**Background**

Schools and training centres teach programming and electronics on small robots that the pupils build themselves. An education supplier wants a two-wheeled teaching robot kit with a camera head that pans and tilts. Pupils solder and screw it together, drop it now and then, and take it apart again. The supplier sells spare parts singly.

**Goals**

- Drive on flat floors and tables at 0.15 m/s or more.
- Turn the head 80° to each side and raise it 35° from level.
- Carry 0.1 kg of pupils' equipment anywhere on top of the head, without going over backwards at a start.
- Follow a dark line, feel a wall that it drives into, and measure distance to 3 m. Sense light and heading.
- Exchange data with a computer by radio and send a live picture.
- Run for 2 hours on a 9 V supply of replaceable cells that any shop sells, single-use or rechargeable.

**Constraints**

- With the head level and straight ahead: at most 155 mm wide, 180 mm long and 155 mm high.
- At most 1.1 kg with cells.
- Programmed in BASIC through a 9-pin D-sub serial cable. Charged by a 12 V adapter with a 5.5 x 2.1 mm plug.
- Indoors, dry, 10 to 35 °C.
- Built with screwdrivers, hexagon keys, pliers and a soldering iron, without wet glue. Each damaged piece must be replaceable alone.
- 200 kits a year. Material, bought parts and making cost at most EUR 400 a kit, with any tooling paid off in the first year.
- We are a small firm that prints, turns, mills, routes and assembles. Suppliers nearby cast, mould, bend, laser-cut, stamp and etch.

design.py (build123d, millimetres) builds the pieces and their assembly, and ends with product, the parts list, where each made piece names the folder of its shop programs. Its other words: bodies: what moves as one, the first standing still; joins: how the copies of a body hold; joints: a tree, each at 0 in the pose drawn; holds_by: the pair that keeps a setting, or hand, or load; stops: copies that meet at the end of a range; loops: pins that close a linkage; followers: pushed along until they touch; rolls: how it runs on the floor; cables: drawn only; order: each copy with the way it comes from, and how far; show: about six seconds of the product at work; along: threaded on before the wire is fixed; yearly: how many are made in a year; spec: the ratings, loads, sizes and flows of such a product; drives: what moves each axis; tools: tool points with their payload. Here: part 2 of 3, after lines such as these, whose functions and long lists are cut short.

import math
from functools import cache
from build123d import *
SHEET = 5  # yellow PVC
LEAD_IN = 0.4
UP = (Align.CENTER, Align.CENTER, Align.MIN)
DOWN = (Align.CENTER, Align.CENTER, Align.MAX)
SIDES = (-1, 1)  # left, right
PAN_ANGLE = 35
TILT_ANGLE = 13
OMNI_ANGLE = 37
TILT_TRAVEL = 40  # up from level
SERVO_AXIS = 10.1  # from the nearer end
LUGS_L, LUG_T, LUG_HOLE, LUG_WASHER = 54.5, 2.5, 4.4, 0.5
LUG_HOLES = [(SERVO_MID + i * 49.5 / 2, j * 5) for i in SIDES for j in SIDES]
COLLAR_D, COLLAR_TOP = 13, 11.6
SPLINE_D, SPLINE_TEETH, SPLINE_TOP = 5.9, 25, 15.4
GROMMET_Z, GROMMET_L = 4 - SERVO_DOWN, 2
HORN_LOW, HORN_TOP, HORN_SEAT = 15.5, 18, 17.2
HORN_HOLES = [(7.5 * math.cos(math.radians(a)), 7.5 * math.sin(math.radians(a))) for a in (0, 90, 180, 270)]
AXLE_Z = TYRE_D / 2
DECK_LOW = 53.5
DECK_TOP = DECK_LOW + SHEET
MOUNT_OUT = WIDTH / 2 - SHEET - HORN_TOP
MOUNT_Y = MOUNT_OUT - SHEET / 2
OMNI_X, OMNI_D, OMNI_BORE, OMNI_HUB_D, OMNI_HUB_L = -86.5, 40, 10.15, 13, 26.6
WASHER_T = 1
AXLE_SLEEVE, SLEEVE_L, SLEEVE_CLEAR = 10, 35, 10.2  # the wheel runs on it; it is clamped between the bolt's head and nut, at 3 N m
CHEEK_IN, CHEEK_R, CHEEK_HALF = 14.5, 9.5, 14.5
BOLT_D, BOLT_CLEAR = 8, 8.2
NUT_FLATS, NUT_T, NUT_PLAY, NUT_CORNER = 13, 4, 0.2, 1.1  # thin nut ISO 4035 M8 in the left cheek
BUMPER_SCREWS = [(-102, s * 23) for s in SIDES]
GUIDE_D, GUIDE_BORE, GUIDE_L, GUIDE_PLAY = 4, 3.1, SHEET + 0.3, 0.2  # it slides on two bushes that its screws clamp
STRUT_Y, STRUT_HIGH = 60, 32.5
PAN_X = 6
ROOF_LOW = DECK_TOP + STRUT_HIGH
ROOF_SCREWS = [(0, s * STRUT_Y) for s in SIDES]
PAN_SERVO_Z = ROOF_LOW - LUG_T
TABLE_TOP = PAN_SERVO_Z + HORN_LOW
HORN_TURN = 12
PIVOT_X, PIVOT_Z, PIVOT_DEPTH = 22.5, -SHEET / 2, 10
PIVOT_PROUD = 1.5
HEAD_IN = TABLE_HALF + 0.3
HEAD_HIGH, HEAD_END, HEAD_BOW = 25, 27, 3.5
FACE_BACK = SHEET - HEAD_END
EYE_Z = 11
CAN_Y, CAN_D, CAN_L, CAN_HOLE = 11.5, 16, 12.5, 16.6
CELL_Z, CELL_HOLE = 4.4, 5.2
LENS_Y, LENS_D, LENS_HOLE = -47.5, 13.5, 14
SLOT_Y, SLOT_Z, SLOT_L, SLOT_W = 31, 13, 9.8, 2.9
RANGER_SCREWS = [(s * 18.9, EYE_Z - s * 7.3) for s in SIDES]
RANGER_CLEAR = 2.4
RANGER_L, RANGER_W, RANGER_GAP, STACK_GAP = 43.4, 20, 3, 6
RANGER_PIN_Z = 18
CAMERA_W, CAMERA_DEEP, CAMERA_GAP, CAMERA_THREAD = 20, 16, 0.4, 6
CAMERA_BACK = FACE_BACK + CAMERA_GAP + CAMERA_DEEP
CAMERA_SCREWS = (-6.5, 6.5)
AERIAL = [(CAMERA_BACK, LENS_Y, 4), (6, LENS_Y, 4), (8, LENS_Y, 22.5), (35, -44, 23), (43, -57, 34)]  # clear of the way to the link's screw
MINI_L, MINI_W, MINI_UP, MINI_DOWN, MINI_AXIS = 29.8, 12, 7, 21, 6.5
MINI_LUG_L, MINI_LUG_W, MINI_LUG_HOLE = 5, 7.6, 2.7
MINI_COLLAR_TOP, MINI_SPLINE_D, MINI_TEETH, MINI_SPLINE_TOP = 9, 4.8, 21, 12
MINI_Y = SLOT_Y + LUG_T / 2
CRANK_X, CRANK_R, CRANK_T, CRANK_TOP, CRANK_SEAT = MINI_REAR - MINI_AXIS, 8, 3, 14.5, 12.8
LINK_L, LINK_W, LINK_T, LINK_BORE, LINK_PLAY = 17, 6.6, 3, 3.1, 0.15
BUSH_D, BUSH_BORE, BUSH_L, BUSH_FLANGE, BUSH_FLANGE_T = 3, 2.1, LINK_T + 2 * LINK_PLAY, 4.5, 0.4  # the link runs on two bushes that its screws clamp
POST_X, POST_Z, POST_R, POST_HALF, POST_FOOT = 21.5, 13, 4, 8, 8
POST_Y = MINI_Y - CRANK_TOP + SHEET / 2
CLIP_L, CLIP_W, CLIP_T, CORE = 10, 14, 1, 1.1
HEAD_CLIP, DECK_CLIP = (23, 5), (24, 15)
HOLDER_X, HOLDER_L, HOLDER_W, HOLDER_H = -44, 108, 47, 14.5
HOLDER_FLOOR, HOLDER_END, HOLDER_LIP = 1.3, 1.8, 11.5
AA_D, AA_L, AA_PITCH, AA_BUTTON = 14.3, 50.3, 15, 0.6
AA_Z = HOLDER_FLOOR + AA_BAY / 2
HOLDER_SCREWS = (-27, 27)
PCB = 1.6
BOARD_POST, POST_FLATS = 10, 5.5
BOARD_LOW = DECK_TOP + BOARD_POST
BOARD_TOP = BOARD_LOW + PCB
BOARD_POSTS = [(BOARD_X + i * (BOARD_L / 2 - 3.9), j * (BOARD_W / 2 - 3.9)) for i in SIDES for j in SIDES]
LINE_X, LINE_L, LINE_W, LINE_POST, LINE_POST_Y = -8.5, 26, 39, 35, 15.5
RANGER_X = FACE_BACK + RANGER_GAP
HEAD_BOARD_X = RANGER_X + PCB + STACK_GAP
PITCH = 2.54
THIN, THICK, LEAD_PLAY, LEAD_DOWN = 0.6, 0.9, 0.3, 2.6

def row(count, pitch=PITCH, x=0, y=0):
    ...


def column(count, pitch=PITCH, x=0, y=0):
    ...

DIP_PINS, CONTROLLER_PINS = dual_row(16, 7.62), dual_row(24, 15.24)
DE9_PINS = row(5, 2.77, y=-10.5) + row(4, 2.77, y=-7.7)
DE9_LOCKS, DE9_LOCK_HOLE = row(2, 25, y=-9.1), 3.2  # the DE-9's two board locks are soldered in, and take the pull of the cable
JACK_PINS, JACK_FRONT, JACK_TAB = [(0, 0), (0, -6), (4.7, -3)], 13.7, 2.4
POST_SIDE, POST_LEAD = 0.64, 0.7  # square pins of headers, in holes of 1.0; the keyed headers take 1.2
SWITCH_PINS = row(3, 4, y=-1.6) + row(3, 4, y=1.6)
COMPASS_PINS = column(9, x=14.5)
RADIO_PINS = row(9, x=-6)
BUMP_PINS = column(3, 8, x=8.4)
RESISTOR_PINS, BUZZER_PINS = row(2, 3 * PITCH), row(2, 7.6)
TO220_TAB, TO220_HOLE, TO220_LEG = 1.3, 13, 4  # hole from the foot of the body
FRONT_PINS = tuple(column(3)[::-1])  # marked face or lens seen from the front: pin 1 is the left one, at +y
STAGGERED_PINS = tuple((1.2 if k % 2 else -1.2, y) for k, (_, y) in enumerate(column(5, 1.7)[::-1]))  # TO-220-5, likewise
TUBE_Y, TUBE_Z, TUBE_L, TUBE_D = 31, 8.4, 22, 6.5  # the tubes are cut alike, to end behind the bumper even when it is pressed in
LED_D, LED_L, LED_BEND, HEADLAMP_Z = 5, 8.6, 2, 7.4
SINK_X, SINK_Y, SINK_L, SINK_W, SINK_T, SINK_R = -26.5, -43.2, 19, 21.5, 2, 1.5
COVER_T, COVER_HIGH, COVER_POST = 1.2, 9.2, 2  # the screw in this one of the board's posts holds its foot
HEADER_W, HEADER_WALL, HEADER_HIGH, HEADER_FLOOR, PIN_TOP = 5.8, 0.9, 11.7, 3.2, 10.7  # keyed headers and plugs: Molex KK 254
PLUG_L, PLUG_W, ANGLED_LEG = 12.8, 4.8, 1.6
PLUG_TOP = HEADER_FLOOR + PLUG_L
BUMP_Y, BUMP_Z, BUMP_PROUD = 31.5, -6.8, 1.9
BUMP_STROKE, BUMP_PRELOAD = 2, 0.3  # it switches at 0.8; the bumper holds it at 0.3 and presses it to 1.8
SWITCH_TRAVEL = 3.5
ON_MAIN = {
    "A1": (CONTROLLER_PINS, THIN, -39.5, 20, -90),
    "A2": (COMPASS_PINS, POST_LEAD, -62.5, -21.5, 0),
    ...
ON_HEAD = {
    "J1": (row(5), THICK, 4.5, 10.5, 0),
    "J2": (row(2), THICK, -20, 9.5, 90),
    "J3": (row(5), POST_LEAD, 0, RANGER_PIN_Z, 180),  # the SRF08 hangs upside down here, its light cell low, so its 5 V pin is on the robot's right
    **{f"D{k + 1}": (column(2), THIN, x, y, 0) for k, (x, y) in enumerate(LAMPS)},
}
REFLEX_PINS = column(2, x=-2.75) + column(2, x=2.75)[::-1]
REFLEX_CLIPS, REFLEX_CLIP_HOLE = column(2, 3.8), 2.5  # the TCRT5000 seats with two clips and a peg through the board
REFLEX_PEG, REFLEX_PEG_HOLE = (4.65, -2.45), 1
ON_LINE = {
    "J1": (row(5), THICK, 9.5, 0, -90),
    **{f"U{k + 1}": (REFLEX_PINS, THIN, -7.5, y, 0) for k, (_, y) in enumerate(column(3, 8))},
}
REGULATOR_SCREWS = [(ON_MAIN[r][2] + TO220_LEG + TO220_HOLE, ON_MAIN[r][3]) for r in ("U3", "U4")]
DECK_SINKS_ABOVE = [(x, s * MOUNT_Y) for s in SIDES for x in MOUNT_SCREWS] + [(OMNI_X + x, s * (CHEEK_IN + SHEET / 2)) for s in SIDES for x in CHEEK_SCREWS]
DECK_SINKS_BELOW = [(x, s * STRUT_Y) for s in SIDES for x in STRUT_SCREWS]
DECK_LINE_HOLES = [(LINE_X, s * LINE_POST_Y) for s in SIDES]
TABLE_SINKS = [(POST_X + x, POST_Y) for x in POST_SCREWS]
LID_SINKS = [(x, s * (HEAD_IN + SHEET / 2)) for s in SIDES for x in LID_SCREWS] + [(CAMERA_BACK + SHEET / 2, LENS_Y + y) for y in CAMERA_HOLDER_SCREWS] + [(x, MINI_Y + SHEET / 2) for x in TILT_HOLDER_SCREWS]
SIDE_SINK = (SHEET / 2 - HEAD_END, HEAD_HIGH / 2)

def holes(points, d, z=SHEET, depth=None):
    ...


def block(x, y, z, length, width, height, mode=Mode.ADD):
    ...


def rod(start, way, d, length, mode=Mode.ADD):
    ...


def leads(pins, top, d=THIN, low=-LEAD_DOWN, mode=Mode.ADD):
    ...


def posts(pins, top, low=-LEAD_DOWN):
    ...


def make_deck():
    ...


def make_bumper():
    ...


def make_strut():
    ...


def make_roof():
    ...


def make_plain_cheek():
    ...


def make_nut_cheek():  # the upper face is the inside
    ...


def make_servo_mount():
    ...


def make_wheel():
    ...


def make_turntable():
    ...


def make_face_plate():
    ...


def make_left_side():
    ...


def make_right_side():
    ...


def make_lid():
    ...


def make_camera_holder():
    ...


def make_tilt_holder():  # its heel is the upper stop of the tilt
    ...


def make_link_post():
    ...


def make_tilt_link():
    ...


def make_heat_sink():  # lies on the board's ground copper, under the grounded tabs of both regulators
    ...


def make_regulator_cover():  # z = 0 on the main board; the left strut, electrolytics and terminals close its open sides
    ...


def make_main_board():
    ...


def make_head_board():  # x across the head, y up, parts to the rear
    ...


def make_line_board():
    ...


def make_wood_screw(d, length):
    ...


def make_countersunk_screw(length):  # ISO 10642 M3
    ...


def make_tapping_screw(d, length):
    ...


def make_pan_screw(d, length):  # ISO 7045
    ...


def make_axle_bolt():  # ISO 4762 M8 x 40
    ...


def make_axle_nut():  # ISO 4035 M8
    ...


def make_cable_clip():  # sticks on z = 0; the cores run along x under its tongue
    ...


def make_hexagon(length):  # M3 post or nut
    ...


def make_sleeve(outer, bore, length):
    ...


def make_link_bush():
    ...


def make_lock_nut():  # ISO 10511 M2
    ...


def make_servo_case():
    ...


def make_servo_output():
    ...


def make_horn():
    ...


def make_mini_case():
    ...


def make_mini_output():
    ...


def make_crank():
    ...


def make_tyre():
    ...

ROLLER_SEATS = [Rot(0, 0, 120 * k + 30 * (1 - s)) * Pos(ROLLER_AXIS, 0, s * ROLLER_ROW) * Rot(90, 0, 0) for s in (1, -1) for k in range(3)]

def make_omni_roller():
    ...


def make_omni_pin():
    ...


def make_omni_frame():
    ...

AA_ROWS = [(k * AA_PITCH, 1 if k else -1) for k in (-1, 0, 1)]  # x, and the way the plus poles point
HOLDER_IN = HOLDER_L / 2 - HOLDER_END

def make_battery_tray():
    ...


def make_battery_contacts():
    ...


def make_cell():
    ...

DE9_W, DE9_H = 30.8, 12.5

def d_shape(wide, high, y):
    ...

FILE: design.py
@cache
def make_serial_housing():  # DE-9 socket; its mouth looks to +y
    with BuildPart() as housing:
        block(0, -1.9, 0, DE9_W, 2.6, DE9_H)
        fillet(housing.edges().filter_by(Axis.Y).group_by(Axis.Z)[-1], 1.2)
        block(0, -7.8, 0, 17.5, 9.2, 10.5)
        block(0, -7.8, 0, DE9_W, 9.2, 2.5)
        extrude(d_shape(16.4, 7.2, -0.6), amount=6.8, dir=(0, 1, 0))
        for k, (x, _) in enumerate(DE9_PINS):
            rod((x, 6.2, DE9_H / 2 + (1.42 if k < 5 else -1.42)), (0, -1, 0), 1.2, 5, Mode.SUBTRACT)
        for s in SIDES:
            rod((s * 12.5, 0, DE9_H / 2), (0, -1, 0), 4.4, 3.2, Mode.SUBTRACT)
        holes(DE9_LOCKS, DE9_LOCK_HOLE - LEAD_PLAY)
        leads(DE9_PINS, 1)
    return housing.part


@cache
def make_serial_shell():
    with BuildPart() as shell:
        block(0, -0.3, 0, DE9_W, 0.6, DE9_H)
        fillet(shell.edges().filter_by(Axis.Y), 1.2)
        extrude(d_shape(17.4, 8.1, 0), amount=5.8, dir=(0, 1, 0))
        extrude(d_shape(16.4, 7.2, -0.6), amount=6.8, dir=(0, 1, 0), mode=Mode.SUBTRACT)
        for s in SIDES:  # rivets, and the brackets that they hold
            rod((s * 12.5, 0.3, DE9_H / 2), (0, -1, 0), 4.4, 4.5)
            block(s * 12.2, -3.45, 2.5, 5.6, 0.5, 6.6)
            block(s * 12.2, -7.5, 2.5, 5.6, 8.6, 0.5)
            rod((s * 12.5, 0.3, DE9_H / 2), (0, -1, 0), 2.6, 4.5, Mode.SUBTRACT)
        leads(DE9_LOCKS, 3.5, 4, 3)
        leads(DE9_LOCKS, 3, DE9_LOCK_HOLE - LEAD_PLAY)
        holes(DE9_LOCKS, 2.4, 3.5, 1)
    return shell.part


@cache
def make_jack():  # for a 5.5 x 2.1 plug; its mouth looks to -y
    with BuildPart() as jack:
        block(0, 1.75 - JACK_FRONT, 0, 9, 3.5, 11)
        block(0, 7.25 - JACK_FRONT, 0, 9, 14.5, 6.5)
        rod((0, 1 - JACK_FRONT, 6.5), (0, 1, 0), 8.1, 13.5)
        rod((0, -JACK_FRONT, 6.5), (0, 1, 0), 6.4, 9.5, Mode.SUBTRACT)
        rod((0, 1 - JACK_FRONT, 6.5), (0, 1, 0), 2, 9)
        for x, y in JACK_PINS[:2]:
            block(x, y, -3.5, JACK_TAB, 0.4, 4)
        block(*JACK_PINS[2], -3.5, 0.4, JACK_TAB, 7)
    return jack.part


KNOB, SWITCH_H = 4.2, 7


@cache
def make_switch_frame():
    with BuildPart() as frame:
        block(0, 0, 0, 15.5, 7, SWITCH_H)
        fillet(frame.edges().filter_by(Axis.X).group_by(Axis.Z)[-1], 0.6)
        block(0, 0, SWITCH_H - 3, KNOB + SWITCH_TRAVEL, KNOB + 0.2, 3, Mode.SUBTRACT)
        block(0, 0, SWITCH_H - 3, KNOB + SWITCH_TRAVEL + 5, KNOB + 1.4, 2.4, Mode.SUBTRACT)
        for s in SIDES:
            block(0, s * 3.5, 0, 9, 0.8, 1.2, Mode.SUBTRACT)  # between the lugs that hold its base
            block(s * 7.75, 0, 1.2, 1, 6, SWITCH_H - 1.8, Mode.SUBTRACT)  # open ends
            with BuildSketch(Plane.XZ.offset(s * 3.5)):  # detents
                with Locations(*row(2, SWITCH_TRAVEL, y=3.6)):
                    SlotOverall(3, 1.6, rotation=90)
            extrude(amount=0.4, both=True, mode=Mode.SUBTRACT)
        leads(SWITCH_PINS, 1, THICK)
    return frame.part


@cache
def make_switch_knob():
    with BuildPart() as knob:
        block(0, 0, SWITCH_H - 3, KNOB + 4, KNOB + 1.3, 2.3)
        block(0, 0, SWITCH_H - 1, KNOB, KNOB, 8)
        for x, _ in row(3, 1.1):
            block(x, 0, SWITCH_H + 6.6, 0.4, KNOB, 0.4, Mode.SUBTRACT)
    return knob.part


CONTROLLER_LOW, SOCKET_H = 8.4, 6


@cache
def make_controller_socket():  # DIP-24
    with BuildPart() as socket:
        block(0, 0, 0, 30.6, 17.8, SOCKET_H)
        block(0, 0, 0, 24, 11, SOCKET_H, Mode.SUBTRACT)
        leads(CONTROLLER_PINS, 1)
        leads(CONTROLLER_PINS, SOCKET_H, THIN, 2, Mode.SUBTRACT)
    return socket.part


@cache
def make_controller_board():
    with BuildPart() as board:
        block(0, 0, CONTROLLER_LOW, 31.5, 19, PCB)
        holes(CONTROLLER_PINS, THIN)
    return board.part


@cache
def make_controller_pins():
    top = CONTROLLER_LOW + PCB
    with BuildPart() as pins:
        leads(CONTROLLER_PINS, top + 1, THIN, 2.5)
        leads(CONTROLLER_PINS, top + 0.5, 1.4, top)
        leads(CONTROLLER_PINS, CONTROLLER_LOW, 1.4, SOCKET_H)
    return pins.part


@cache
def make_controller_chips():
    top = CONTROLLER_LOW + PCB
    with BuildPart() as chips:
        block(4, 0.8, top, 10, 10, 1.2)
        for y in (-3, 3.2):
            block(-10.5, y, top, 5, 4, 1.6)
        block(-4.5, 3.5, top, 1.6, 3, 1.1)
        block(12.5, 3, top, 1.6, 3, 1.1)
    return chips.part


@cache
def make_controller_crystal():
    with BuildPart() as crystal:
        rod((-3, -2, CONTROLLER_LOW + PCB + 3.2), (1, 0, 0), 4, 13)
        fillet(crystal.edges().filter_by(GeomType.CIRCLE), 0.6)
        block(4, -2, CONTROLLER_LOW + PCB + 1.2, 8, 1.6, 1)
    return crystal.part


COMPASS_LOW = 5.8
COMPASS_TOP = COMPASS_LOW + PCB
COMPASS_CHIPS = [(6.5, 4, 7.5, 17.8, 14), (-5, 9, 4, 5, 4), (-11, 4.5, 4, 5, 4), (-11.5, -4.5, 4, 5, 4)]  # x, y, length, width, legs a side


@cache
def make_compass_board():
    with BuildPart() as board:
        block(0, 0, COMPASS_LOW, 33.5, 30.5, PCB)
        holes([(i * 14.2, j * 13) for i in SIDES for j in SIDES], 1.6)
        holes(COMPASS_PINS, THIN)
    return board.part


@cache
def make_compass_chips():
    with BuildPart() as chips:
        for x, y, length, width, _ in COMPASS_CHIPS:
            block(x, y, COMPASS_TOP, length, width, 1.9)
        for x in (-7, -3):
            block(x, -10.5, COMPASS_TOP, 1.5, 3, 1.1)
    return chips.part


@cache
def make_compass_header():
    with BuildPart() as header:
        block(COMPASS_PINS[0][0], 0, 0, PITCH, 9 * PITCH, COMPASS_LOW)
        posts(COMPASS_PINS, 1)
        leads(COMPASS_PINS, COMPASS_TOP, low=1)
    return header.part


@cache
def make_compass_pins():
    with BuildPart() as pins:
        leads(COMPASS_PINS, COMPASS_TOP + 1.2, THIN, COMPASS_TOP)
        leads(COMPASS_PINS, COMPASS_TOP + 0.5, 1.4, COMPASS_TOP)
        with Locations(*[(x + s * (length / 2 + 0.6), y + along, COMPASS_TOP) for x, y, length, _, legs in COMPASS_CHIPS for s in SIDES for along, _ in row(legs, 1.27)]):
            Box(1.2, 0.5, 1, align=UP)
        block(-2.5, 0.5, COMPASS_TOP, 3, 7.5, 1.5)  # resonator
        with Locations(*[(x, y, COMPASS_TOP) for x, y in row(4, 3.2, 6, -12) + row(3, 3.6, 4, -8) + row(2, 3.5, -10, 11.5)]):
            Box(1.3, 2, 0.9, align=UP)
    return pins.part


RADIO_L, RADIO_LOW, RADIO_H = 37.5, 3, 14.5


@cache
def make_radio_board():
    with BuildPart() as board:
        block(0, 0, RADIO_LOW, RADIO_L, 1, RADIO_H)
        block(RADIO_PINS[4][0], 0, 0, 9 * PITCH, 2.4, RADIO_LOW)
        posts(RADIO_PINS, 1)
    return board.part


@cache
def make_radio_can():
    with BuildPart() as can:
        block(0.6, -2, RADIO_LOW + 0.4, RADIO_L - 1.6, 3, RADIO_H - 0.6)
        fillet(can.edges().filter_by(Axis.Y), 0.5)
    return can.part


@cache
def make_coil_aerial():
    radius, pitch, low, turns = 3.3, 1.4, 3.5, 15
    with BuildPart() as aerial:
        with BuildLine():
            turn = Helix(pitch, pitch, radius, center=(0, 0, low))
        with BuildSketch(Plane(turn @ 0, z_dir=turn % 0)):
            Circle(0.4)
        loop = sweep(is_frenet=True, mode=Mode.PRIVATE)
        with Locations(*[(0, 0, k * pitch) for k in range(turns)]):
            add(loop)
        leads([(0, 0)], low + 0.5, THICK)
        block(radius / 2 + 0.25, 0, low - 0.5, radius + 0.5, 1, 1)
    return aerial.part


DIP_TOP = 8.3


@cache
def make_dip_body():  # DIP-16 in its socket
    with BuildPart() as body:
        block(0, 0, 0, 20.3, 10, 4.2)
        block(0, 0, 4.2, 19.3, 6.4, DIP_TOP - 4.2)
        chamfer(body.edges().group_by(Axis.Z)[-1], 0.3)
        holes([(-9.6, 0)], 2, DIP_TOP, 0.6)
        leads(DIP_PINS, 1)
    return body.part


@cache
def make_dip_legs():
    with BuildPart() as legs:
        with Locations(*[(x, math.copysign(3.7, y), 4.2) for x, y in DIP_PINS]):
            Box(1.3, 1, 2.6, align=UP)
    return legs.part


@cache
def make_lying_body(pins):  # TO-220 on its back, on the heat sink
    with BuildPart() as body:
        block(TO220_LEG + 4.6, 0, SINK_T + TO220_TAB, 9.2, 10, 3.2)
        leads(pins, SINK_T + 2.9, THICK)
        for x, y in pins:
            block((x + TO220_LEG) / 2, y, SINK_T + 2.4, TO220_LEG - x, 1, 0.5)
    return body.part


@cache
def make_lying_metal():
    with BuildPart() as metal:
        block(TO220_LEG + 7.9, 0, SINK_T, 15.8, 10, TO220_TAB)
        holes([(TO220_LEG + TO220_HOLE, 0)], 3.6)
    return metal.part


@cache
def make_upright_body():  # TO-220 standing, its tab to the front
    with BuildPart() as body:
        block(0.4, 0, TO220_LEG, 3.2, 10, 9.2)
        leads(column(3), TO220_LEG, THICK)
    return body.part


@cache
def make_upright_metal():
    with BuildPart() as metal:
        block(-1.2 - TO220_TAB / 2, 0, TO220_LEG, TO220_TAB, 10, 15.8)
        rod((0, 0, TO220_LEG + TO220_HOLE), (-1, 0, 0), 3.6, 4, Mode.SUBTRACT)
    return metal.part


CAP_D, CAP_H = 6.5, 12.4


@cache
def make_capacitor_sleeve():
    with BuildPart() as sleeve:
        Cylinder(CAP_D / 2, CAP_H, align=UP)
        fillet(sleeve.edges().filter_by(GeomType.CIRCLE), 0.5)
        holes([(0, 0)], CAP_D - 1.3, CAP_H, 0.6)
        leads(column(2), 1)
    return sleeve.part


@cache
def make_capacitor_top():
    with BuildPart() as top:
        leads([(0, 0)], CAP_H - 0.1, CAP_D - 1.3, CAP_H - 0.6)
        for size in ((4, 0.3), (0.3, 4)):  # vent
            block(0, 0, CAP_H - 0.25, *size, 0.2, Mode.SUBTRACT)
    return top.part


@cache
def make_blue_capacitor():
    with BuildPart() as cap:
        block(0, 0, 2, 4.2, 2.4, 4)
        fillet(cap.edges(), 1)
        leads(row(2), 3)
    return cap.part


@cache
def make_resistor():
    with BuildPart() as resistor:
        rod((-3.1, 0, 1.5), (1, 0, 0), 2.1, 6.2)
        for s in SIDES:
            rod((s * 3.1, 0, 1.5), (-s, 0, 0), 2.5, 1.7)
        fillet([e for e in resistor.edges().filter_by(GeomType.CIRCLE) if abs(e.arc_center.X) > 3], 0.6)
        block(0, 0, 1.5 - THIN / 2, 3 * PITCH, THIN - 0.1, THIN - 0.1)
        leads(RESISTOR_PINS, 1.8)
    return resistor.part


@cache
def make_buzzer():
    with BuildPart() as buzzer:
        Cylinder(6, 8.5, align=UP)
        chamfer(buzzer.edges().sort_by(Axis.Z)[-1], 0.4)
        holes([(0, 0)], 2, 8.5, 2)
        leads(BUZZER_PINS, 1)
    return buzzer.part


TERMINAL_ENTRY = (3.8, 3.8)  # x, z


@cache
def make_terminal_block():
    x, z = TERMINAL_ENTRY
    with BuildPart() as terminal:
        with BuildSketch(Plane.XZ):
            Polygon((-x, 0), (x, 0), (x, 7), (2.4, 10), (-2.8, 10), (-x, 6), align=None)
        extrude(amount=2 * PITCH, both=True)
        for _, y in column(2, 2 * PITCH):
            holes([(0, y)], 3.6, 10, 2)
            block(0, y, 7.4, 3, 0.6, 0.6, Mode.SUBTRACT)
            block(x - 2, y, z - 1.6, 4, 3, 3.2, Mode.SUBTRACT)
            rod((-x, y, 3), (1, 0, 0), 1.8, 1, Mode.SUBTRACT)  # for a test probe
        leads(column(2, 2 * PITCH), 1, THICK)
    return terminal.part


@cache
def make_header(ways, tails=LEAD_DOWN):  # keyed by its wall
    with BuildPart() as header:
        block(0, 0, 0, ways * PITCH, HEADER_W, HEADER_FLOOR)
        block(0, (HEADER_WALL - HEADER_W) / 2, 0, (ways - 1) * PITCH, HEADER_WALL, HEADER_HIGH)
        posts(row(ways), PIN_TOP, -tails)
    return header.part


ANGLED = Location((0, -ANGLED_LEG, HEADER_W / 2), (90, 0, 0))  # on its wall, its pins toward -y


@cache
def make_angled_header(ways):
    with BuildPart() as header:
        with Locations(ANGLED):
            add(make_header(ways, ANGLED_LEG))
        posts(row(ways), (HEADER_W + POST_SIDE) / 2)
    return header.part


@cache
def make_plug(ways):
    wall = HEADER_WALL - HEADER_W / 2
    with BuildPart() as plug:
        block(0, wall + 0.1 + PLUG_W / 2, HEADER_FLOOR, ways * PITCH, PLUG_W, PLUG_L)
        for s in SIDES:  # ribs, one on each side of the wall
            block(s * (ways * PITCH / 2 - 0.5), wall, HEADER_FLOOR, 1, HEADER_WALL, HEADER_HIGH - HEADER_FLOOR)
        for x, y in row(ways):
            block(x, y, HEADER_FLOOR, POST_SIDE - 0.04, POST_SIDE, PLUG_L, Mode.SUBTRACT)  # its contacts press on the pins
        leads(row(ways), PLUG_TOP, 1.6, PIN_TOP, Mode.SUBTRACT)  # the cores go in here
    return plug.part


@cache
def make_ranger_socket():
    with BuildPart() as socket:
        block(0, 0, 0, 12.8, 7, STACK_GAP - 0.2)
        leads(row(5), 1)
        leads(row(5), STACK_GAP, THIN, 1.5, Mode.SUBTRACT)
        for x, _ in row(5):
            block(x, 3.5, 2.6, 1.4, 1.6, 2.2, Mode.SUBTRACT)
    return socket.part


@cache
def make_pin_header(rows):  # the first row at x = 0
    with BuildPart() as header:
        block((1 - rows) * PITCH / 2, 0, 0, rows * PITCH, 3 * PITCH, PITCH)
        posts([p for k in range(rows) for p in column(3, x=-k * PITCH)], PITCH + 6, -3)
    return header.part


@cache
def make_jumper(handle=0):  # on pins 2 and 3
    with BuildPart() as jumper:
        block(0, PITCH / 2, PITCH, 2.4, 5, 8)
        if handle:
            block(0, PITCH / 2, PITCH + 8, 1.2, 4.6, handle)
            block(0, PITCH / 2, PITCH + 5, 2.4, 1.2, 4, Mode.SUBTRACT)
            for z, _ in row(4, 1.2, PITCH + handle + 5.6):  # ribs to grip
                block(0, PITCH / 2, z, 1.8, 4.6, 0.6)
        for x, y in column(3)[1:]:
            block(x, y, PITCH, POST_SIDE - 0.04, POST_SIDE, 7, Mode.SUBTRACT)  # its contacts press on the pins
    return jumper.part


@cache
def make_receiver():
    with BuildPart() as receiver:
        block(0, 0, 1.5, 3.6, 6.4, 7.2)
        with Locations((-1.8, 0, 6)):
            Sphere(2.2)
        leads(FRONT_PINS, 2)
    return receiver.part


@cache
def make_tilt_switch():
    with BuildPart() as can:
        rod((-1.5, 0, 3.6), (-1, 0, 0), 5, 12)
        fillet(can.edges().filter_by(GeomType.CIRCLE), 0.6)
        leads(column(2), 3.9)
        for _, y in column(2):
            block(-1, y, 3.3, 2, THIN, THIN)
    return can.part


@cache
def make_light_cell():
    with BuildPart() as cell:
        rod((-1.2, 0, 4.4), (-1, 0, 0), 5.2, 1.8)
        fillet(cell.edges().filter_by(GeomType.CIRCLE), 0.4)
        leads(column(2), 4.7)
        for _, y in column(2):
            block(-0.8, y, 4.1, 1.6, THIN, THIN)
    return cell.part


def led_body(flange=5.8):
    with BuildPart() as body:
        Cylinder(LED_D / 2, LED_L, align=UP)
        fillet(body.edges().filter_by(GeomType.CIRCLE).sort_by(Axis.Z)[-1], LED_D / 2 - 0.1)
        Cylinder(flange / 2, 1, align=UP)
    return body.part


@cache
def make_lying_led(height, flange=5.8):  # looks to -x
    with BuildPart() as led:
        with Locations(Plane((-LED_BEND, 0, height), z_dir=(-1, 0, 0))):
            add(led_body(flange))
        leads(column(2), height + THIN / 2)
        for _, y in column(2):
            block(-LED_BEND / 2 - 0.1, y, height - THIN / 2, LED_BEND + 0.2, THIN, THIN)
    return led.part


@cache
def make_shroud():  # sleeve pushed over an emitter
    with BuildPart() as tube:
        Cylinder(TUBE_D / 2, TUBE_L, align=UP)
        holes([(0, 0)], LED_D)
        holes([(0, 0)], TUBE_D - 1, TUBE_L, TUBE_L - LED_L)
    return tube.part


@cache
def make_lamp_led():
    stand = HEAD_BOARD_X + HEAD_END - LED_L + 0.4  # its tip is just proud of the face
    with BuildPart() as led:
        with Locations((0, 0, stand)):
            add(led_body())
        leads(column(2), stand + 0.5)
    return led.part


@cache
def make_bump_case():  # hangs under the board; its front is at x = 0
    with BuildPart() as case:
        block(5.1, 0, BUMP_Z - 3.2, 10.2, 19.8, 6.4)
        block(8.4, 0, BUMP_Z, 3.6, 19.8, -PCB - BUMP_Z)
        rod((0, 0, BUMP_Z), (1, 0, 0), 2.7, 4, Mode.SUBTRACT)
        holes([(5, -4.75), (5, 4.75)], 2.35)
        leads(BUMP_PINS, 1, THICK, BUMP_Z)
    return case.part


@cache
def make_bump_plunger():
    with BuildPart() as plunger:
        rod((-BUMP_PROUD, 0, BUMP_Z), (1, 0, 0), 2.6, BUMP_PROUD + 4 - BUMP_STROKE + BUMP_PRELOAD)
        fillet(plunger.edges().filter_by(GeomType.CIRCLE).sort_by(Axis.X)[0], 0.4)
    return plunger.part


@cache
def make_reflex_sensor():  # TCRT5000
    with BuildPart() as sensor:
        block(0, 0, 0, 10.2, 5.8, 5)
        block(0, 0, 5, 1, 5.8, 2)
        leads(row(2, 5.5), 7, 3, 5)
        fillet(sensor.edges().filter_by(GeomType.CIRCLE).group_by(Axis.Z)[-1], 1.3)
        leads(REFLEX_PINS, 1)
        for x, y in REFLEX_CLIPS:
            block(x, y, -LEAD_DOWN, 1.4, 1.6, LEAD_DOWN)
        leads([(REFLEX_PEG[0], -REFLEX_PEG[1])], 1, REFLEX_PEG_HOLE - LEAD_PLAY, -PCB)  # it hangs turned over, under the board
    return sensor.part


# Ranger and camera: x across the head, y up, z to the rear

@cache
def make_ranger_board():
    with BuildPart() as board:
        block(0, EYE_Z, 0, RANGER_L, RANGER_W, PCB)
        holes(RANGER_SCREWS, RANGER_CLEAR)
        block(-8, 8, PCB, 11.5, 7.5, 2)
        block(8, 9, PCB, 10, 4, 1.6)
        leads(row(5, y=RANGER_PIN_Z), PCB + 4.2, THIN, 0)
    return board.part


@cache
def make_ranger_cans():
    with BuildPart() as cans:
        leads(row(2, 2 * CAN_Y, y=EYE_Z), 0, CAN_D, -CAN_L)
        fillet(cans.edges().filter_by(GeomType.CIRCLE).group_by(Axis.Z)[0], 0.7)
        holes(row(2, 2 * CAN_Y, y=EYE_Z), CAN_D - 3, -CAN_L, 5)
    return cans.part


@cache
def make_ranger_mesh():
    radius = (CAN_D - 3) / 2
    with BuildPart() as mesh:
        leads([(0, 0)], 0.7 - CAN_L, 2 * radius, 0.4 - CAN_L)
        with Locations(*[(x, y, -CAN_L) for x, _ in row(11, 1.1) for y, _ in row(11, 1.1) if math.hypot(x, y) < radius - 0.7]):
            Box(0.7, 0.7, 1, align=UP, mode=Mode.SUBTRACT)
    return mesh.part


@cache
def make_ranger_cell():
    with BuildPart() as cell:
        leads([(0, CELL_Z)], -5.6, CELL_HOLE - 0.4, -7.4)
        leads(row(2, y=CELL_Z), 0, THIN, -5.6)
    return cell.part


@cache
def make_camera():
    lens = CAMERA_GAP + SHEET + 0.8
    with BuildPart() as camera:
        block(0, 0, 0, CAMERA_W, CAMERA_W, CAMERA_DEEP)
        fillet(camera.edges().filter_by(Axis.Z), 1.5)
        Cylinder(LENS_D / 2, lens, align=DOWN)
        chamfer(camera.edges().group_by(Axis.Z)[0], LEAD_IN)
        with Locations(Location((0, 0, -lens), (180, 0, 0))):
            CounterSinkHole(0.6, 1.7, 2, 120)
            with PolarLocations(4.8, 2, 65):
                Hole(0.45, 1)
        holes([(x, 0) for x in CAMERA_SCREWS], 2, CAMERA_DEEP, CAMERA_THREAD)
    return camera.part


@cache
def make_camera_aerial():
    with BuildPart() as aerial:
        with BuildLine() as path:
            FilletPolyline(*AERIAL, radius=5)
        with BuildSketch(Plane(AERIAL[0], z_dir=(1, 0, 0))):
            Circle(0.9)
        sweep(path=path.line)
    return aerial.part


@cache
def make_aerial_cap():
    way = (Vector(AERIAL[-1]) - Vector(AERIAL[-2])).normalized()
    with BuildPart() as cap:
        rod(Vector(AERIAL[-1]) - way * 2, way, 2.4, 3.2)
        fillet(cap.edges().filter_by(GeomType.CIRCLE).sort_by(Axis.Z)[-1], 0.6)
        rod(Vector(AERIAL[-1]), -way, 1.8, 2, Mode.SUBTRACT)
    return cap.part


# Places

FLIP = Rot(180, 0, 0)
UPRIGHT = Rot(90, 0, 0)  # a plate's z looks to the left
ACROSS = Plane.YZ.location  # a plate's z looks to the rear
PAN = Location((PAN_X, 0, TABLE_TOP), (0, 0, PAN_ANGLE))
TILTED = Pos(PIVOT_X, 0, PIVOT_Z) * Rot(0, TILT_ANGLE, 0) * Pos(-PIVOT_X, 0, -PIVOT_Z)
HEAD = PAN * TILTED
DRIVE = [Plane((0, s * MOUNT_OUT, AXLE_Z), x_dir=(-1, 0, 0), z_dir=(0, s, 0)).location for s in SIDES]
PAN_SERVO = Location((PAN_X, 0, PAN_SERVO_Z), (0, 0, 90))
PAN_HORN = Location((PAN_X, 0, PAN_SERVO_Z), (0, 0, PAN_ANGLE + HORN_TURN))
OMNI = Pos(OMNI_X, 0, OMNI_D / 2) * UPRIGHT * Rot(0, 0, 180 - OMNI_ANGLE)
NUT_CHEEK = Location((OMNI_X, -CHEEK_IN - SHEET, OMNI_D / 2), (90, 180, 0))
CLIPS = [HEAD * Pos(*HEAD_CLIP, HEAD_HIGH) * FLIP, Location((*DECK_CLIP, DECK_TOP), (0, 0, -90))]
BATTERY = Pos(HOLDER_X, 0, DECK_LOW) * FLIP
LINE = Pos(LINE_X, 0, DECK_LOW - LINE_POST - PCB)
RANGER = HEAD * Pos(RANGER_X, 0, 0) * ACROSS
HEAD_BOARD = HEAD * Pos(HEAD_BOARD_X, 0, 0) * ACROSS
CAMERA = HEAD * Pos(FACE_BACK + CAMERA_GAP, LENS_Y, EYE_Z) * ACROSS
MINI = HEAD * Pos(CRANK_X, MINI_Y, SLOT_Z) * UPRIGHT


def linkage(tilt):
    """Angles of crank and link in the head, from the rearward horizontal, at this tilt."""
    post = Vector(POST_X - PIVOT_X, POST_Z - PIVOT_Z).rotate(Axis.Z, tilt) + Vector(PIVOT_X - CRANK_X, PIVOT_Z - SLOT_Z)
    crank = math.atan2(post.Y, post.X) - math.acos((post.length ** 2 + CRANK_R ** 2 - LINK_L ** 2) / (2 * post.length * CRANK_R))
    return math.degrees(crank), math.degrees(math.atan2(post.Y - CRANK_R * math.sin(crank), post.X - CRANK_R * math.cos(crank)))


CRANK_ANGLE, LINK_ANGLE = linkage(TILT_ANGLE)
CRANK = MINI * Rot(0, 0, CRANK_ANGLE)
LINK = CRANK * Location((CRANK_R, 0, CRANK_TOP + LINK_PLAY), (0, 0, LINK_ANGLE - CRANK_ANGLE))
BUSHES = [LINK * Pos(x, 0, -LINK_PLAY) for x in (0, LINK_L)]


def seat(board, part, below=False):
    _, _, x, y, turn = part
    return board * Location((x, y, 0 if below else PCB), (0, 0, turn)) * (FLIP if below else Location())


def on_main(*references, below=False):
    return [seat(Pos(0, 0, BOARD_LOW), ON_MAIN[r], below) for r in references]


SERVO_HEADERS = on_main("J6", "J7")
BUS_HEADERS = [*on_main("J10"), seat(LINE, ON_LINE["J1"]), seat(HEAD_BOARD, ON_HEAD["J1"])]
*ANGLED_SERVO_HEADERS, ANGLED_BUS_HEADER = on_main("J8", "J9", "J11", below=True)
SERVO_PLUGS = [*SERVO_HEADERS, *[p * ANGLED for p in ANGLED_SERVO_HEADERS]]  # left and right drive, pan, tilt
BUS_PLUGS = [BUS_HEADERS[0], ANGLED_BUS_HEADER * ANGLED, *BUS_HEADERS[1:]]  # line and head ribbon on the main board, then their far ends
JUMPERED = ("J14", "J15", "J16", "J19", "J20", "J21", "J22")
CAMERA_HEADER = seat(HEAD_BOARD, ON_HEAD["J2"])
LUG_SEATS = [place * Pos(x, y) * side for place, side in (*[(d, Pos(0, 0, LUG_T)) for d in DRIVE], (PAN_SERVO, FLIP)) for x, y in LUG_HOLES]
CELLS = [BATTERY * Plane((x, plus * (HOLDER_IN - AA_BUTTON - k * AA_L), AA_Z), z_dir=(0, plus, 0)).location for x, plus in AA_ROWS for k in (1, 2)]
PLATE_SCREWS = [
    *[Pos(x, y, DECK_TOP) for x, y in DECK_SINKS_ABOVE],
    *[Pos(x, y, DECK_LOW) * FLIP for x, y in DECK_SINKS_BELOW],
    *[Pos(PAN_X + x, y, ROOF_LOW + SHEET) for x, y in ROOF_SCREWS],
    *[PAN * Pos(x, y, -SHEET) * FLIP for x, y in TABLE_SINKS],
    *[HEAD * Pos(SIDE_SINK[0], s * (HEAD_IN + SHEET), SIDE_SINK[1]) * Rot(-90 * s, 0, 0) for s in SIDES],
    *[HEAD * Pos(x, y, HEAD_HIGH + SHEET) for x, y in LID_SINKS],
]

if __name__ == "__main__":
    assembly = Compound(children=[
        Pos(0, 0, DECK_LOW) * make_deck(),  # Deck-1
        Pos(0, 0, DECK_TOP) * make_bumper(),  # Bumper-1
        *[Pos(0, s * STRUT_Y + SHEET / 2, DECK_TOP) * UPRIGHT * make_strut() for s in SIDES],  # Strut
        Pos(PAN_X, 0, ROOF_LOW) * make_roof(),  # Roof-1
        NUT_CHEEK * make_nut_cheek(),  # Nut cheek-1
        Location((OMNI_X, CHEEK_IN, OMNI_D / 2), (90, 180, 0)) * make_plain_cheek(),  # Plain cheek-1
        *[Pos(0, s * MOUNT_Y + SHEET / 2, AXLE_Z) * UPRIGHT * make_servo_mount() for s in SIDES],  # Servo mount
        *[d * Pos(0, 0, HORN_TOP + SHEET) * FLIP * make_wheel() for d in DRIVE],  # Wheel
        *[d * Pos(0, 0, HORN_TOP + SHEET / 2) * make_tyre() for d in DRIVE],  # Tyre
        PAN * Pos(0, 0, -SHEET) * make_turntable(),  # Turntable-1
        PAN * Pos(POST_X, POST_Y + SHEET / 2, 0) * UPRIGHT * make_link_post(),  # Link post-1
        HEAD * Pos(-HEAD_END, 0, 0) * ACROSS * make_face_plate(),  # Face-1
        HEAD * Pos(0, -HEAD_IN, 0) * UPRIGHT * make_left_side(),  # Left side-1
        HEAD * Pos(0, HEAD_IN + SHEET, 0) * UPRIGHT * make_right_side(),  # Right side-1
        HEAD * Pos(0, 0, HEAD_HIGH) * make_lid(),  # Lid-1
        HEAD * Pos(CAMERA_BACK, LENS_Y, 0) * ACROSS * make_camera_holder(),  # Camera holder-1
        HEAD * Pos(0, MINI_Y + SHEET, 0) * UPRIGHT * make_tilt_holder(),  # Tilt holder-1
        LINK * make_tilt_link(),  # Tilt link-1
        Pos(0, 0, BOARD_LOW) * make_main_board(),  # Main board-1
        HEAD_BOARD * make_head_board(),  # Head board-1
        LINE * make_line_board(),  # Line board-1
        *[d * make_servo_case() for d in DRIVE],  # Drive servo case
        *[d * make_servo_output() for d in DRIVE],  # Drive servo output
        PAN_SERVO * make_servo_case(),  # Pan servo case-1
        PAN_HORN * make_servo_output(),  # Pan servo output-1
        *[place * make_horn() for place in (*DRIVE, PAN_HORN)],  # Horn
        MINI * make_mini_case(),  # Tilt servo case-1
        CRANK * make_mini_output(),  # Tilt servo output-1
        CRANK * make_crank(),  # Crank-1
        OMNI * make_omni_frame(),  # Omni frame-1
        *[OMNI * place * make_omni_roller() for place in ROLLER_SEATS],  # Omni roller
        *[OMNI * place * make_omni_pin() for place in ROLLER_SEATS],  # Omni pin
        Location((OMNI_X, SLEEVE_L - CHEEK_IN, OMNI_D / 2), (-90, 0, 0)) * make_axle_bolt(),  # Axle bolt-1
        NUT_CHEEK * Pos(0, 0, SHEET - NUT_T) * make_axle_nut(),  # Axle nut-1
        *[place * make_cable_clip() for place in CLIPS],  # Cable clip
        *[Location((OMNI_X, s * CHEEK_IN, OMNI_D / 2), (90 * s, 0, 0)) * make_sleeve(14, 10.3, WASHER_T) for s in SIDES],  # Axle washer
        Location((OMNI_X, -CHEEK_IN, OMNI_D / 2), (-90, 0, 0)) * make_sleeve(AXLE_SLEEVE, BOLT_CLEAR, SLEEVE_L),  # Axle sleeve-1
        BATTERY * make_battery_tray(),  # Battery tray-1
        BATTERY * make_battery_contacts(),  # Battery contacts-1
        *[place * make_cell() for place in CELLS],  # Cell
        *[place * make_wood_screw(2.5, 12) for place in PLATE_SCREWS],  # Plate screw
        *[BATTERY * Pos(0, y, HOLDER_FLOOR) * make_wood_screw(2.5, 6) for y in HOLDER_SCREWS],  # Tray screw

        *[PAN * Pos(PIVOT_X, s * (HEAD_IN + SHEET + PIVOT_PROUD), PIVOT_Z) * Rot(-90 * s, 0, 0) * make_wood_screw(2, 16) for s in SIDES],  # Pivot screw
        *[Pos(x, y, DECK_TOP) * make_sleeve(GUIDE_D, GUIDE_BORE, GUIDE_L) for x, y in BUMPER_SCREWS],  # Bumper bush
        *[Pos(x, y, DECK_TOP + GUIDE_L) * make_tapping_screw(2.9, 12) for x, y in BUMPER_SCREWS],  # Bumper screw
        *[place * make_sleeve(6, 2.7, LUG_WASHER) for place in LUG_SEATS],  # Lug washer
        *[place * Pos(0, 0, LUG_WASHER) * make_tapping_screw(2.5, 8) for place in LUG_SEATS],  # Lug screw
        *[d * Pos(x, y, HORN_LOW) * FLIP * make_tapping_screw(2, 6.5) for d in DRIVE for x, y in HORN_HOLES],  # Small screw
        MINI * Pos(MINI_AXIS + MINI_LUG_HOLE, 0, LUG_T) * make_tapping_screw(2, 6.5),  # Small screw-9
        *[PAN_HORN * Pos(x, y, HORN_TOP) * make_tapping_screw(2, 6) for x, y in HORN_HOLES],  # Turntable screw
        *[place * make_link_bush() for place in BUSHES],  # Link bush
        BUSHES[0] * Pos(0, 0, BUSH_L + BUSH_FLANGE_T) * make_pan_screw(2, 10),  # Crank pin screw-1
        CRANK * Pos(CRANK_R, 0, CRANK_TOP - CRANK_T) * FLIP * make_lock_nut(),  # Crank pin nut-1
        BUSHES[1] * Pos(0, 0, BUSH_L + BUSH_FLANGE_T) * make_tapping_screw(2, 10),  # Post pin screw-1
        *[place * Pos(0, 0, HORN_SEAT) * make_pan_screw(3, 6) for place in (*DRIVE, PAN_HORN)],  # Horn screw
        CRANK * Pos(0, 0, CRANK_SEAT) * make_pan_screw(2, 4),  # Crank screw-1
        *[CAMERA * Pos(x, 0, CAMERA_DEEP + SHEET) * make_pan_screw(2, 10) for x in CAMERA_SCREWS],  # Camera screw
        *[HEAD_BOARD * Pos(x, y, PCB) * make_tapping_screw(2, 16) for x, y in RANGER_SCREWS],  # Ranger screw
        *[RANGER * Pos(x, y, -RANGER_GAP) * make_sleeve(4.4, RANGER_CLEAR, RANGER_GAP) for x, y in RANGER_SCREWS],  # Short spacer
        *[RANGER * Pos(x, y, PCB) * make_sleeve(4.4, RANGER_CLEAR, STACK_GAP) for x, y in RANGER_SCREWS],  # Long spacer
        *[Pos(x, y, DECK_TOP) * make_hexagon(BOARD_POST) for x, y in BOARD_POSTS],  # Board post
        *[Pos(x, y, DECK_LOW) * FLIP * make_countersunk_screw(10) for x, y in BOARD_POSTS],  # Post screw
        *[Pos(x, y, BOARD_TOP + COVER_T * (k == COVER_POST)) * make_pan_screw(3, 6) for k, (x, y) in enumerate(BOARD_POSTS)],  # Board screw
        *[LINE * Pos(0, s * LINE_POST_Y, 0) * FLIP * make_pan_screw(3, 8) for s in SIDES],  # Line board screw
        *[Pos(x, y, DECK_LOW - LINE_POST) * make_hexagon(LINE_POST) for x, y in DECK_LINE_HOLES],  # Line post
        *[Pos(x, y, DECK_TOP) * make_pan_screw(3, 12) for x, y in DECK_LINE_HOLES],  # Line post screw
        *[Pos(x, y, BOARD_TOP + SINK_T + TO220_TAB) * make_pan_screw(3, 8) for x, y in REGULATOR_SCREWS],  # Regulator screw
        *[Pos(x, y, BOARD_LOW) * FLIP * make_hexagon(2.4) for x, y in REGULATOR_SCREWS],  # Regulator nut
        *[p * make_controller_socket() for p in on_main("A1")],  # Controller socket
        *[p * make_controller_board() for p in on_main("A1")],  # Controller board
        *[p * make_controller_pins() for p in on_main("A1")],  # Controller pins
        *[p * make_controller_chips() for p in on_main("A1")],  # Controller chips
        *[p * make_controller_crystal() for p in on_main("A1")],  # Controller crystal
        *[p * make_compass_board() for p in on_main("A2")],  # Compass board
        *[p * make_compass_chips() for p in on_main("A2")],  # Compass chips
        *[p * make_compass_header() for p in on_main("A2")],  # Compass header
        *[p * make_compass_pins() for p in on_main("A2")],  # Compass pins
        *[p * make_radio_board() for p in on_main("A3")],  # Radio board
        *[p * make_radio_can() for p in on_main("A3")],  # Radio can
        *[p * make_coil_aerial() for p in on_main("J18")],  # Coil aerial
        *[p * make_dip_body() for p in on_main("U1")],  # Motor driver
        *[p * make_dip_legs() for p in on_main("U1")],  # Motor driver legs
        *[p * make_dip_body() for p in on_main("U2")],  # Port expander
        *[p * make_dip_legs() for p in on_main("U2")],  # Port expander legs
        *[p * make_lying_body(FRONT_PINS) for p in on_main("U3")],  # Logic regulator
        *[p * make_lying_metal() for p in on_main("U3")],  # Logic regulator tab
        *[p * make_lying_body(STAGGERED_PINS) for p in on_main("U4")],  # Servo regulator
        *[p * make_lying_metal() for p in on_main("U4")],  # Servo regulator tab
        Pos(SINK_X, SINK_Y, BOARD_TOP) * make_heat_sink(),  # Heat sink-1
        Pos(0, 0, BOARD_TOP) * make_regulator_cover(),  # Regulator cover-1
        *[p * make_upright_body() for p in on_main("Q1")],  # Lamp transistor
        *[p * make_upright_metal() for p in on_main("Q1")],  # Lamp transistor tab
        *[p * make_receiver() for p in on_main("U5")],  # Infrared receiver
        *[p * make_serial_housing() for p in on_main("J1")],  # Serial socket
        *[p * make_serial_shell() for p in on_main("J1")],  # Serial shell
        *[p * make_jack() for p in on_main("J2")],  # Charging jack
        *[p * make_terminal_block() for p in on_main("J3", "J4")],  # Terminal block
        *[p * make_ranger_socket() for p in (*on_main("J5"), seat(HEAD_BOARD, ON_HEAD["J3"], True))],  # Ranger socket
        *[p * make_header(3) for p in SERVO_HEADERS],  # Servo header
        *[p * make_angled_header(3) for p in ANGLED_SERVO_HEADERS],  # Angled servo header
        *[p * make_plug(3) for p in SERVO_PLUGS],  # Servo plug
        *[p * make_header(5) for p in BUS_HEADERS],  # Bus header
        ANGLED_BUS_HEADER * make_angled_header(5),  # Angled bus header-1
        *[p * make_plug(5) for p in BUS_PLUGS],  # Bus plug
        *[p * make_header(2) for p in (*on_main("J12", "J13"), CAMERA_HEADER)],  # Power header
        CAMERA_HEADER * make_plug(2),  # Camera plug-1
        *[p * make_pin_header(1) for p in on_main(*JUMPERED, "J17")],  # Jumper header
        *[p * Pos(PITCH / 2, 0) * make_pin_header(2) for p in on_main("J23")],  # Spare header
        *[p * make_jumper() for p in on_main(*JUMPERED)],  # Jumper
        *[p * make_jumper(6) for p in on_main("J17")],  # Tall jumper
        *[p * make_switch_frame() for p in on_main("SW1")],  # Power switch
        *[p * Pos(-SWITCH_TRAVEL / 2, 0, 0) * make_switch_knob() for p in on_main("SW1")],  # Power switch knob
        *[p * make_bump_case() for p in on_main("SW2", "SW3")],  # Bump switch
        *[p * make_bump_plunger() for p in on_main("SW2", "SW3")],  # Bump plunger
        *[p * make_tilt_switch() for p in on_main("SW4")],  # Tilt switch
        *[p * make_lying_led(TUBE_Z, LED_D) for p in on_main("D1", "D2")],  # Infrared LED
        *[p * Location((-LED_BEND, 0, TUBE_Z), (0, -90, 0)) * make_shroud() for p in on_main("D1", "D2")],  # Shroud
        *[p * make_lying_led(HEADLAMP_Z) for p in on_main("D3", "D4")],  # Front LED
        *[p * make_light_cell() for p in on_main("R1", "R2")],  # Light cell
        *[p * make_capacitor_sleeve() for p in on_main("C1", "C2", "C3")],  # Electrolytic
        *[p * make_capacitor_top() for p in on_main("C1", "C2", "C3")],  # Electrolytic top
        *[p * make_blue_capacitor() for p in on_main(*[f"C{k}" for k in range(4, 12)])],  # Ceramic capacitor
        *[p * make_resistor() for p in on_main("R3", "R4", "R11", "R12")],  # Resistor
        *[p * make_buzzer() for p in on_main("BZ1")],  # Buzzer
        *[seat(LINE, ON_LINE[r], True) * make_reflex_sensor() for r in ("U1", "U2", "U3")],  # Reflex sensor
        *[seat(HEAD_BOARD, ON_HEAD[r], True) * make_lamp_led() for r in ("D1", "D2", "D3", "D4")],  # Lamp LED
        RANGER * make_ranger_board(),  # Ranger board-1
        RANGER * make_ranger_cans(),  # Ranger transducers-1
        *[RANGER * Pos(s * CAN_Y, EYE_Z, 0) * make_ranger_mesh() for s in SIDES],  # Ranger mesh
        RANGER * make_ranger_cell(),  # Ranger light cell-1
        CAMERA * make_camera(),  # Camera-1
        HEAD * make_camera_aerial(),  # Camera aerial-1
        HEAD * make_aerial_cap(),  # Aerial cap-1
    ])


def copies(name, *numbers):
    return [f"{name}-{k}" for k in numbers or (1,)]


def upto(name, last, first=1):
    return copies(name, *range(first, last + 1))


def point(place, x=0, y=0, z=0):
    return list((place * Pos(x, y, z)).position)


def way(place, x=0, y=0, z=1):
    return list((place * Pos(x, y, z)).position - place.position)


def routed(folder):
    return {"folder": folder, "material": "PVC", "finish": "#f7b814 plastic"}


def etched(folder):
    return {"folder": folder, "material": "FR4", "finish": "green"}


def fastener(name):
    return {"bought": name, "finish": "blackened steel"}


def unit(name, finish, material, grams, **more):
    return {"bought": name, "finish": finish, "material": material, "grams": grams, **more}


def tapped(d, pitch, x, start, end):
    return {"male": False, "d": d, "pitch": pitch, "from": [x, 0, start], "to": [x, 0, end]}


def put(names, direction, travel=30):
    return {"put": names, "from": list(direction), "travel": travel}


def cable(d, finish, *stations):
    return {"d": d, "finish": finish, "through": [list(s) for s in stations]}


def frame(x, y, z, *direction):
    return "frame", [x, y, z], list(direction)


def carried(body, place, x, y, z, *direction):
    return body, point(place, x, y, z), way(place, *direction)


def spread(body, place, at, heading, step):
    """A station of a flat lead at which the step from one core to the next is given."""
    return *carried(body, place, *at, *heading), Vector(way(place, *step))


def laid(d, *stations):
    """Fills in that step at the other stations: it follows each bend, and twists evenly."""
    stations, given = list(stations), [k for k, s in enumerate(stations) if len(s) == 4]
    for first, last in zip(given, given[1:]):
        headings, steps = [Vector(s[2]).normalized() for s in stations[first:last + 1]], [stations[first][3].normalized() * d]
        for before, after in zip(headings, headings[1:]):
            steps.append(steps[-1] - (before + after) * (steps[-1].dot(after) / (1 + before.dot(after))))
        twist = steps[-1].get_signed_angle(stations[last][3], headings[-1])
        for k in range(1, last - first):
            stations[first + k] += (steps[k].rotate(Axis((0, 0, 0), headings[k]), twist * k / (last - first)),)
    return stations


def beside(stations, cores):
    return [(body, list(Vector(at) + step * cores), heading, step) for body, at, heading, step in stations]


def flat_lead(d, finishes, *stations):
    return [cable(d, finish, *[s[:3] for s in beside(laid(d, *stations), k)]) for finish, (k, _) in zip(finishes, row(len(finishes), 1))]


def into_plug(place, body="frame"):
    return [spread(body, place, (0, 0, z), (0, 0, -1), (PITCH, 0, 0)) for z in (PLUG_TOP, PIN_TOP)]


def out_of_plug(place, body="frame"):
    return [spread(body, place, (0, 0, z), (0, 0, 1), (PITCH, 0, 0)) for z in (PIN_TOP, PLUG_TOP)]


def out_of_servo(place):
    return spread("frame", place, (SERVO_AXIS + GROMMET_L, 0, GROMMET_Z), (1, 0, 0), (0, SERVO_CORE, 0))


def up_into_plug(place, y):
    """Through the deck's window at y, up behind the board, and over into an upright plug."""
    to, x = place.position, place.position.X + 2 * LEAD_BEND
    return [spread("frame", Location(), (x, y, DECK_TOP - 1), (0, 0, 1), (0, -1, 0)), frame(x, to.Y, to.Z + PLUG_TOP, 0, 0, 1),
            frame(x - LEAD_BEND, to.Y, to.Z + PLUG_TOP + LEAD_BEND, -1, 0, 0), *into_plug(place)]


def drive_lead(s):
    """From a drive servo, round the line sensor's post, to its plug."""
    return [out_of_servo(DRIVE[s > 0]), frame(-16.5, s * 24, 41, 0, 0, 1), frame(-16, s * 16, 48, 0, -s, 0), frame(-10.5, s * 8, 49, 1, 0, 0.3), *up_into_plug(SERVO_PLUGS[s > 0], s * 8)]


def through_clip(body, place, s):
    return [spread(body, place, (s * x, 0, CLIP_T + CORE / 2), (s, 0, 0), (0, -CORE, 0)) for x in (-CLIP_L / 2, CLIP_L / 2)]


SERVO_CORE, LEAD_BEND = 1.3, 4

NECK = laid(CORE, *through_clip("head", CLIPS[0], 1), carried("head", HEAD, 38, HEAD_CLIP[1], 20, 1, 0, -0.7), frame(41, -3, 77, -0.6, -0.7, -0.6),
            frame(31, -26, 72, -1, -0.2, -0.3), frame(23, -12, 66, 0, 1, -0.3), *through_clip("frame", CLIPS[1], -1))


ABOVE, BELOW, LEFT, RIGHT, FRONT, REAR = (0, 0, 1), (0, 0, -1), (0, -1, 0), (0, 1, 0), (-1, 0, 0), (1, 0, 0)
HEAD_REAR, HEAD_LEFT, HEAD_RIGHT, HEAD_UP = way(HEAD, 1, 0, 0), way(HEAD, 0, -1, 0), way(HEAD, 0, 1, 0), way(HEAD)
HEAD_FRONT, HEAD_DOWN = way(HEAD, -1, 0, 0), way(HEAD, 0, 0, -1)
BLACK, WHITE, LAMINATE = "black plastic", "white plastic", "#1c7a3c plastic"
RED = "red plastic"
SERVO_CORES, RIBBON_CORES = (WHITE, RED, BLACK), (RED, *4 * ["#8a8a8a plastic"])
DRIVE_SERVO = "hobby servo standard 40 g, turns on and on, 0.4 N m"
HEAD_SERVO = "hobby servo standard 40 g, plastic gears, 0.4 N m"
MINI_SERVO = "hobby servo mini 16 g, 30 x 12, 6 V, 0.26 N m, lead 450 long"
OMNI_WHEEL = "omni wheel 40 mm, two rows of three rollers, bore 10"
BATTERY_HOLDER = "battery holder 6 x AA, 108 x 47 x 14.5, leads, resettable fuse in the red one, 9 V"
CONTROLLER = "BASIC controller module BX-24, DIP-24, 5 V"
COMPASS = "compass module CMPS03, 5 V"
RADIO = "radio modem module 433 MHz, 19200 baud, 5 V"
SONAR = "ultrasonic ranger SRF08 with light cell, 5 V"
VIDEO = "wireless colour camera 20 x 20 with microphone, 9 V 80 mA"
SLIDE_SWITCH = "slide switch DPDT 15.5 x 7, 4 A 30 V"
BUMP_SWITCH = "long-stroke microswitch 20 x 10 x 6.4, stroke 2, switches at 0.8, 0.1 A, right-angle pins"
SERIAL = "D-sub socket DE-9, right angle"
LOGIC_REGULATOR = "low-dropout regulator LM2937ET-5.0, 5 V 0.5 A"
SERVO_REGULATOR = "step-down regulator LM2596T-ADJ, TO-220-5, 6 V 3 A"
ELECTROLYTIC = "electrolytic capacitor 220 uF 16 V"
SPLINE_THREAD = [tapped(3, 0.5, 0, SPLINE_TOP, COLLAR_TOP - 1)]

MAIN_SOLDERED = [
    "Controller socket-1", "Compass header-1", "Radio board-1", "Coil aerial-1", "Motor driver-1", "Port expander-1", "Logic regulator-1", "Buzzer-1",
    "Servo regulator-1", "Lamp transistor-1", "Infrared receiver-1", "Serial socket-1", "Serial shell-1", "Charging jack-1", "Ranger socket-1", "Power switch-1", "Tilt switch-1",
    "Terminal block-1", *upto("Servo header", 2), "Bus header-1", *upto("Power header", 2), *upto("Jumper header", 8), "Spare header-1", *upto("Infrared LED", 2),
    *upto("Front LED", 2), *upto("Light cell", 2), *upto("Electrolytic", 3), *upto("Ceramic capacitor", 8), *upto("Resistor", 4),
]
SOLDERED_BELOW = [*upto("Bump switch", 2), *upto("Angled servo header", 2), "Angled bus header-1"]
WITH_THEM = [
    "Compass board-1", "Compass chips-1", "Compass pins-1", "Radio can-1", "Motor driver legs-1", "Port expander legs-1", "Logic regulator tab-1",
    "Servo regulator tab-1", "Lamp transistor tab-1", "Power switch knob-1", *upto("Electrolytic top", 3),
]
CONTROLLER_PARTS = ["Controller board-1", "Controller pins-1", "Controller chips-1", "Controller crystal-1"]
RANGER_PARTS = ["Ranger board-1", "Ranger transducers-1", "Ranger mesh-1", "Ranger mesh-2", "Ranger light cell-1"]
CAMERA_PARTS = ["Camera-1", "Camera aerial-1", "Aerial cap-1"]
JUMPERS = [*upto("Jumper", len(JUMPERED)), "Tall jumper-1"]
PLUGS = {"Servo": [*upto("Servo header", 2), *upto("Angled servo header", 2)], "Bus": ["Bus header-1", "Angled bus header-1", *upto("Bus header", 3, 2)]}
TILT_RATIO = (linkage(0)[0] - linkage(1)[0])  # least advantage of the linkage, with the head level
TILT_SWING = (linkage(0)[0] - linkage(TILT_TRAVEL)[0]) / TILT_TRAVEL

product = {
    "name": "Teaching robot with pan and tilt camera head",
    "yearly": 200,
    "pieces": {
        **{name: routed(name.lower().replace(" ", "_")) for name in (
            "Deck", "Bumper", "Strut", "Roof", "Nut cheek", "Plain cheek", "Servo mount", "Wheel", "Turntable", "Link post", "Face", "Left side", "Right side",
            "Lid", "Camera holder", "Tilt holder", "Tilt link")},
        "Heat sink": {"folder": "heat_sink", "material": "aluminium 5052-H32", "finish": "aluminium"},
        "Regulator cover": {"folder": "regulator_cover", "material": "PC", "finish": BLACK},
        "Main board": etched("main_board"),
        "Head board": etched("head_board"),
        "Line board": etched("line_board"),
        "Tyre": unit("rubber tyre ring 61 x 3.5, stretched on", "black rubber", "rubber NBR", 2.5),
        "Drive servo case": unit(DRIVE_SERVO, BLACK, "pa6, glass-filled", 40.8),
        "Drive servo output": unit(DRIVE_SERVO, "brass", "brass", 1.2, threads=SPLINE_THREAD),
        "Pan servo case": unit(HEAD_SERVO, BLACK, "pa6, glass-filled", 38.8),
        "Pan servo output": unit(HEAD_SERVO, "brass", "brass", 1.2, threads=SPLINE_THREAD),
        "Horn": unit("round servo horn 21, 25 teeth", "#eee6e2 plastic", "PA6", 1.1),
        "Tilt servo case": unit(MINI_SERVO, BLACK, "pa6, glass-filled", 15.5),
        "Tilt servo output": unit(MINI_SERVO, "brass", "brass", 0.7, threads=[tapped(2, 0.4, 0, MINI_SPLINE_TOP, MINI_COLLAR_TOP - 1)]),
        "Crank": unit("single servo arm 8, 21 teeth", WHITE, "PA6", 0.3),
        "Omni frame": unit(OMNI_WHEEL, "#5d6069 plastic", "PA6", 8),
        "Omni roller": unit(OMNI_WHEEL, "#e82a1e plastic", "PA6", 2.1),
        "Omni pin": unit(OMNI_WHEEL, "stainless steel", "stainless steel 304", 0.55),
        "Axle bolt": fastener("ISO4762 M8x40"),
        "Axle washer": unit("nylon shim 10.3 x 14 x 1", "#5d6069 plastic", "PA6", 0.1),
        "Axle sleeve": unit("aluminium spacer sleeve 8.2 x 10 x 35", "aluminium", "aluminium 6061-T6", 2.4),
        "Axle nut": {"bought": "ISO4035 M8"},
        "Cable clip": unit("self-adhesive clip for flat cable, 14 x 10", BLACK, "PA6", 0.25),
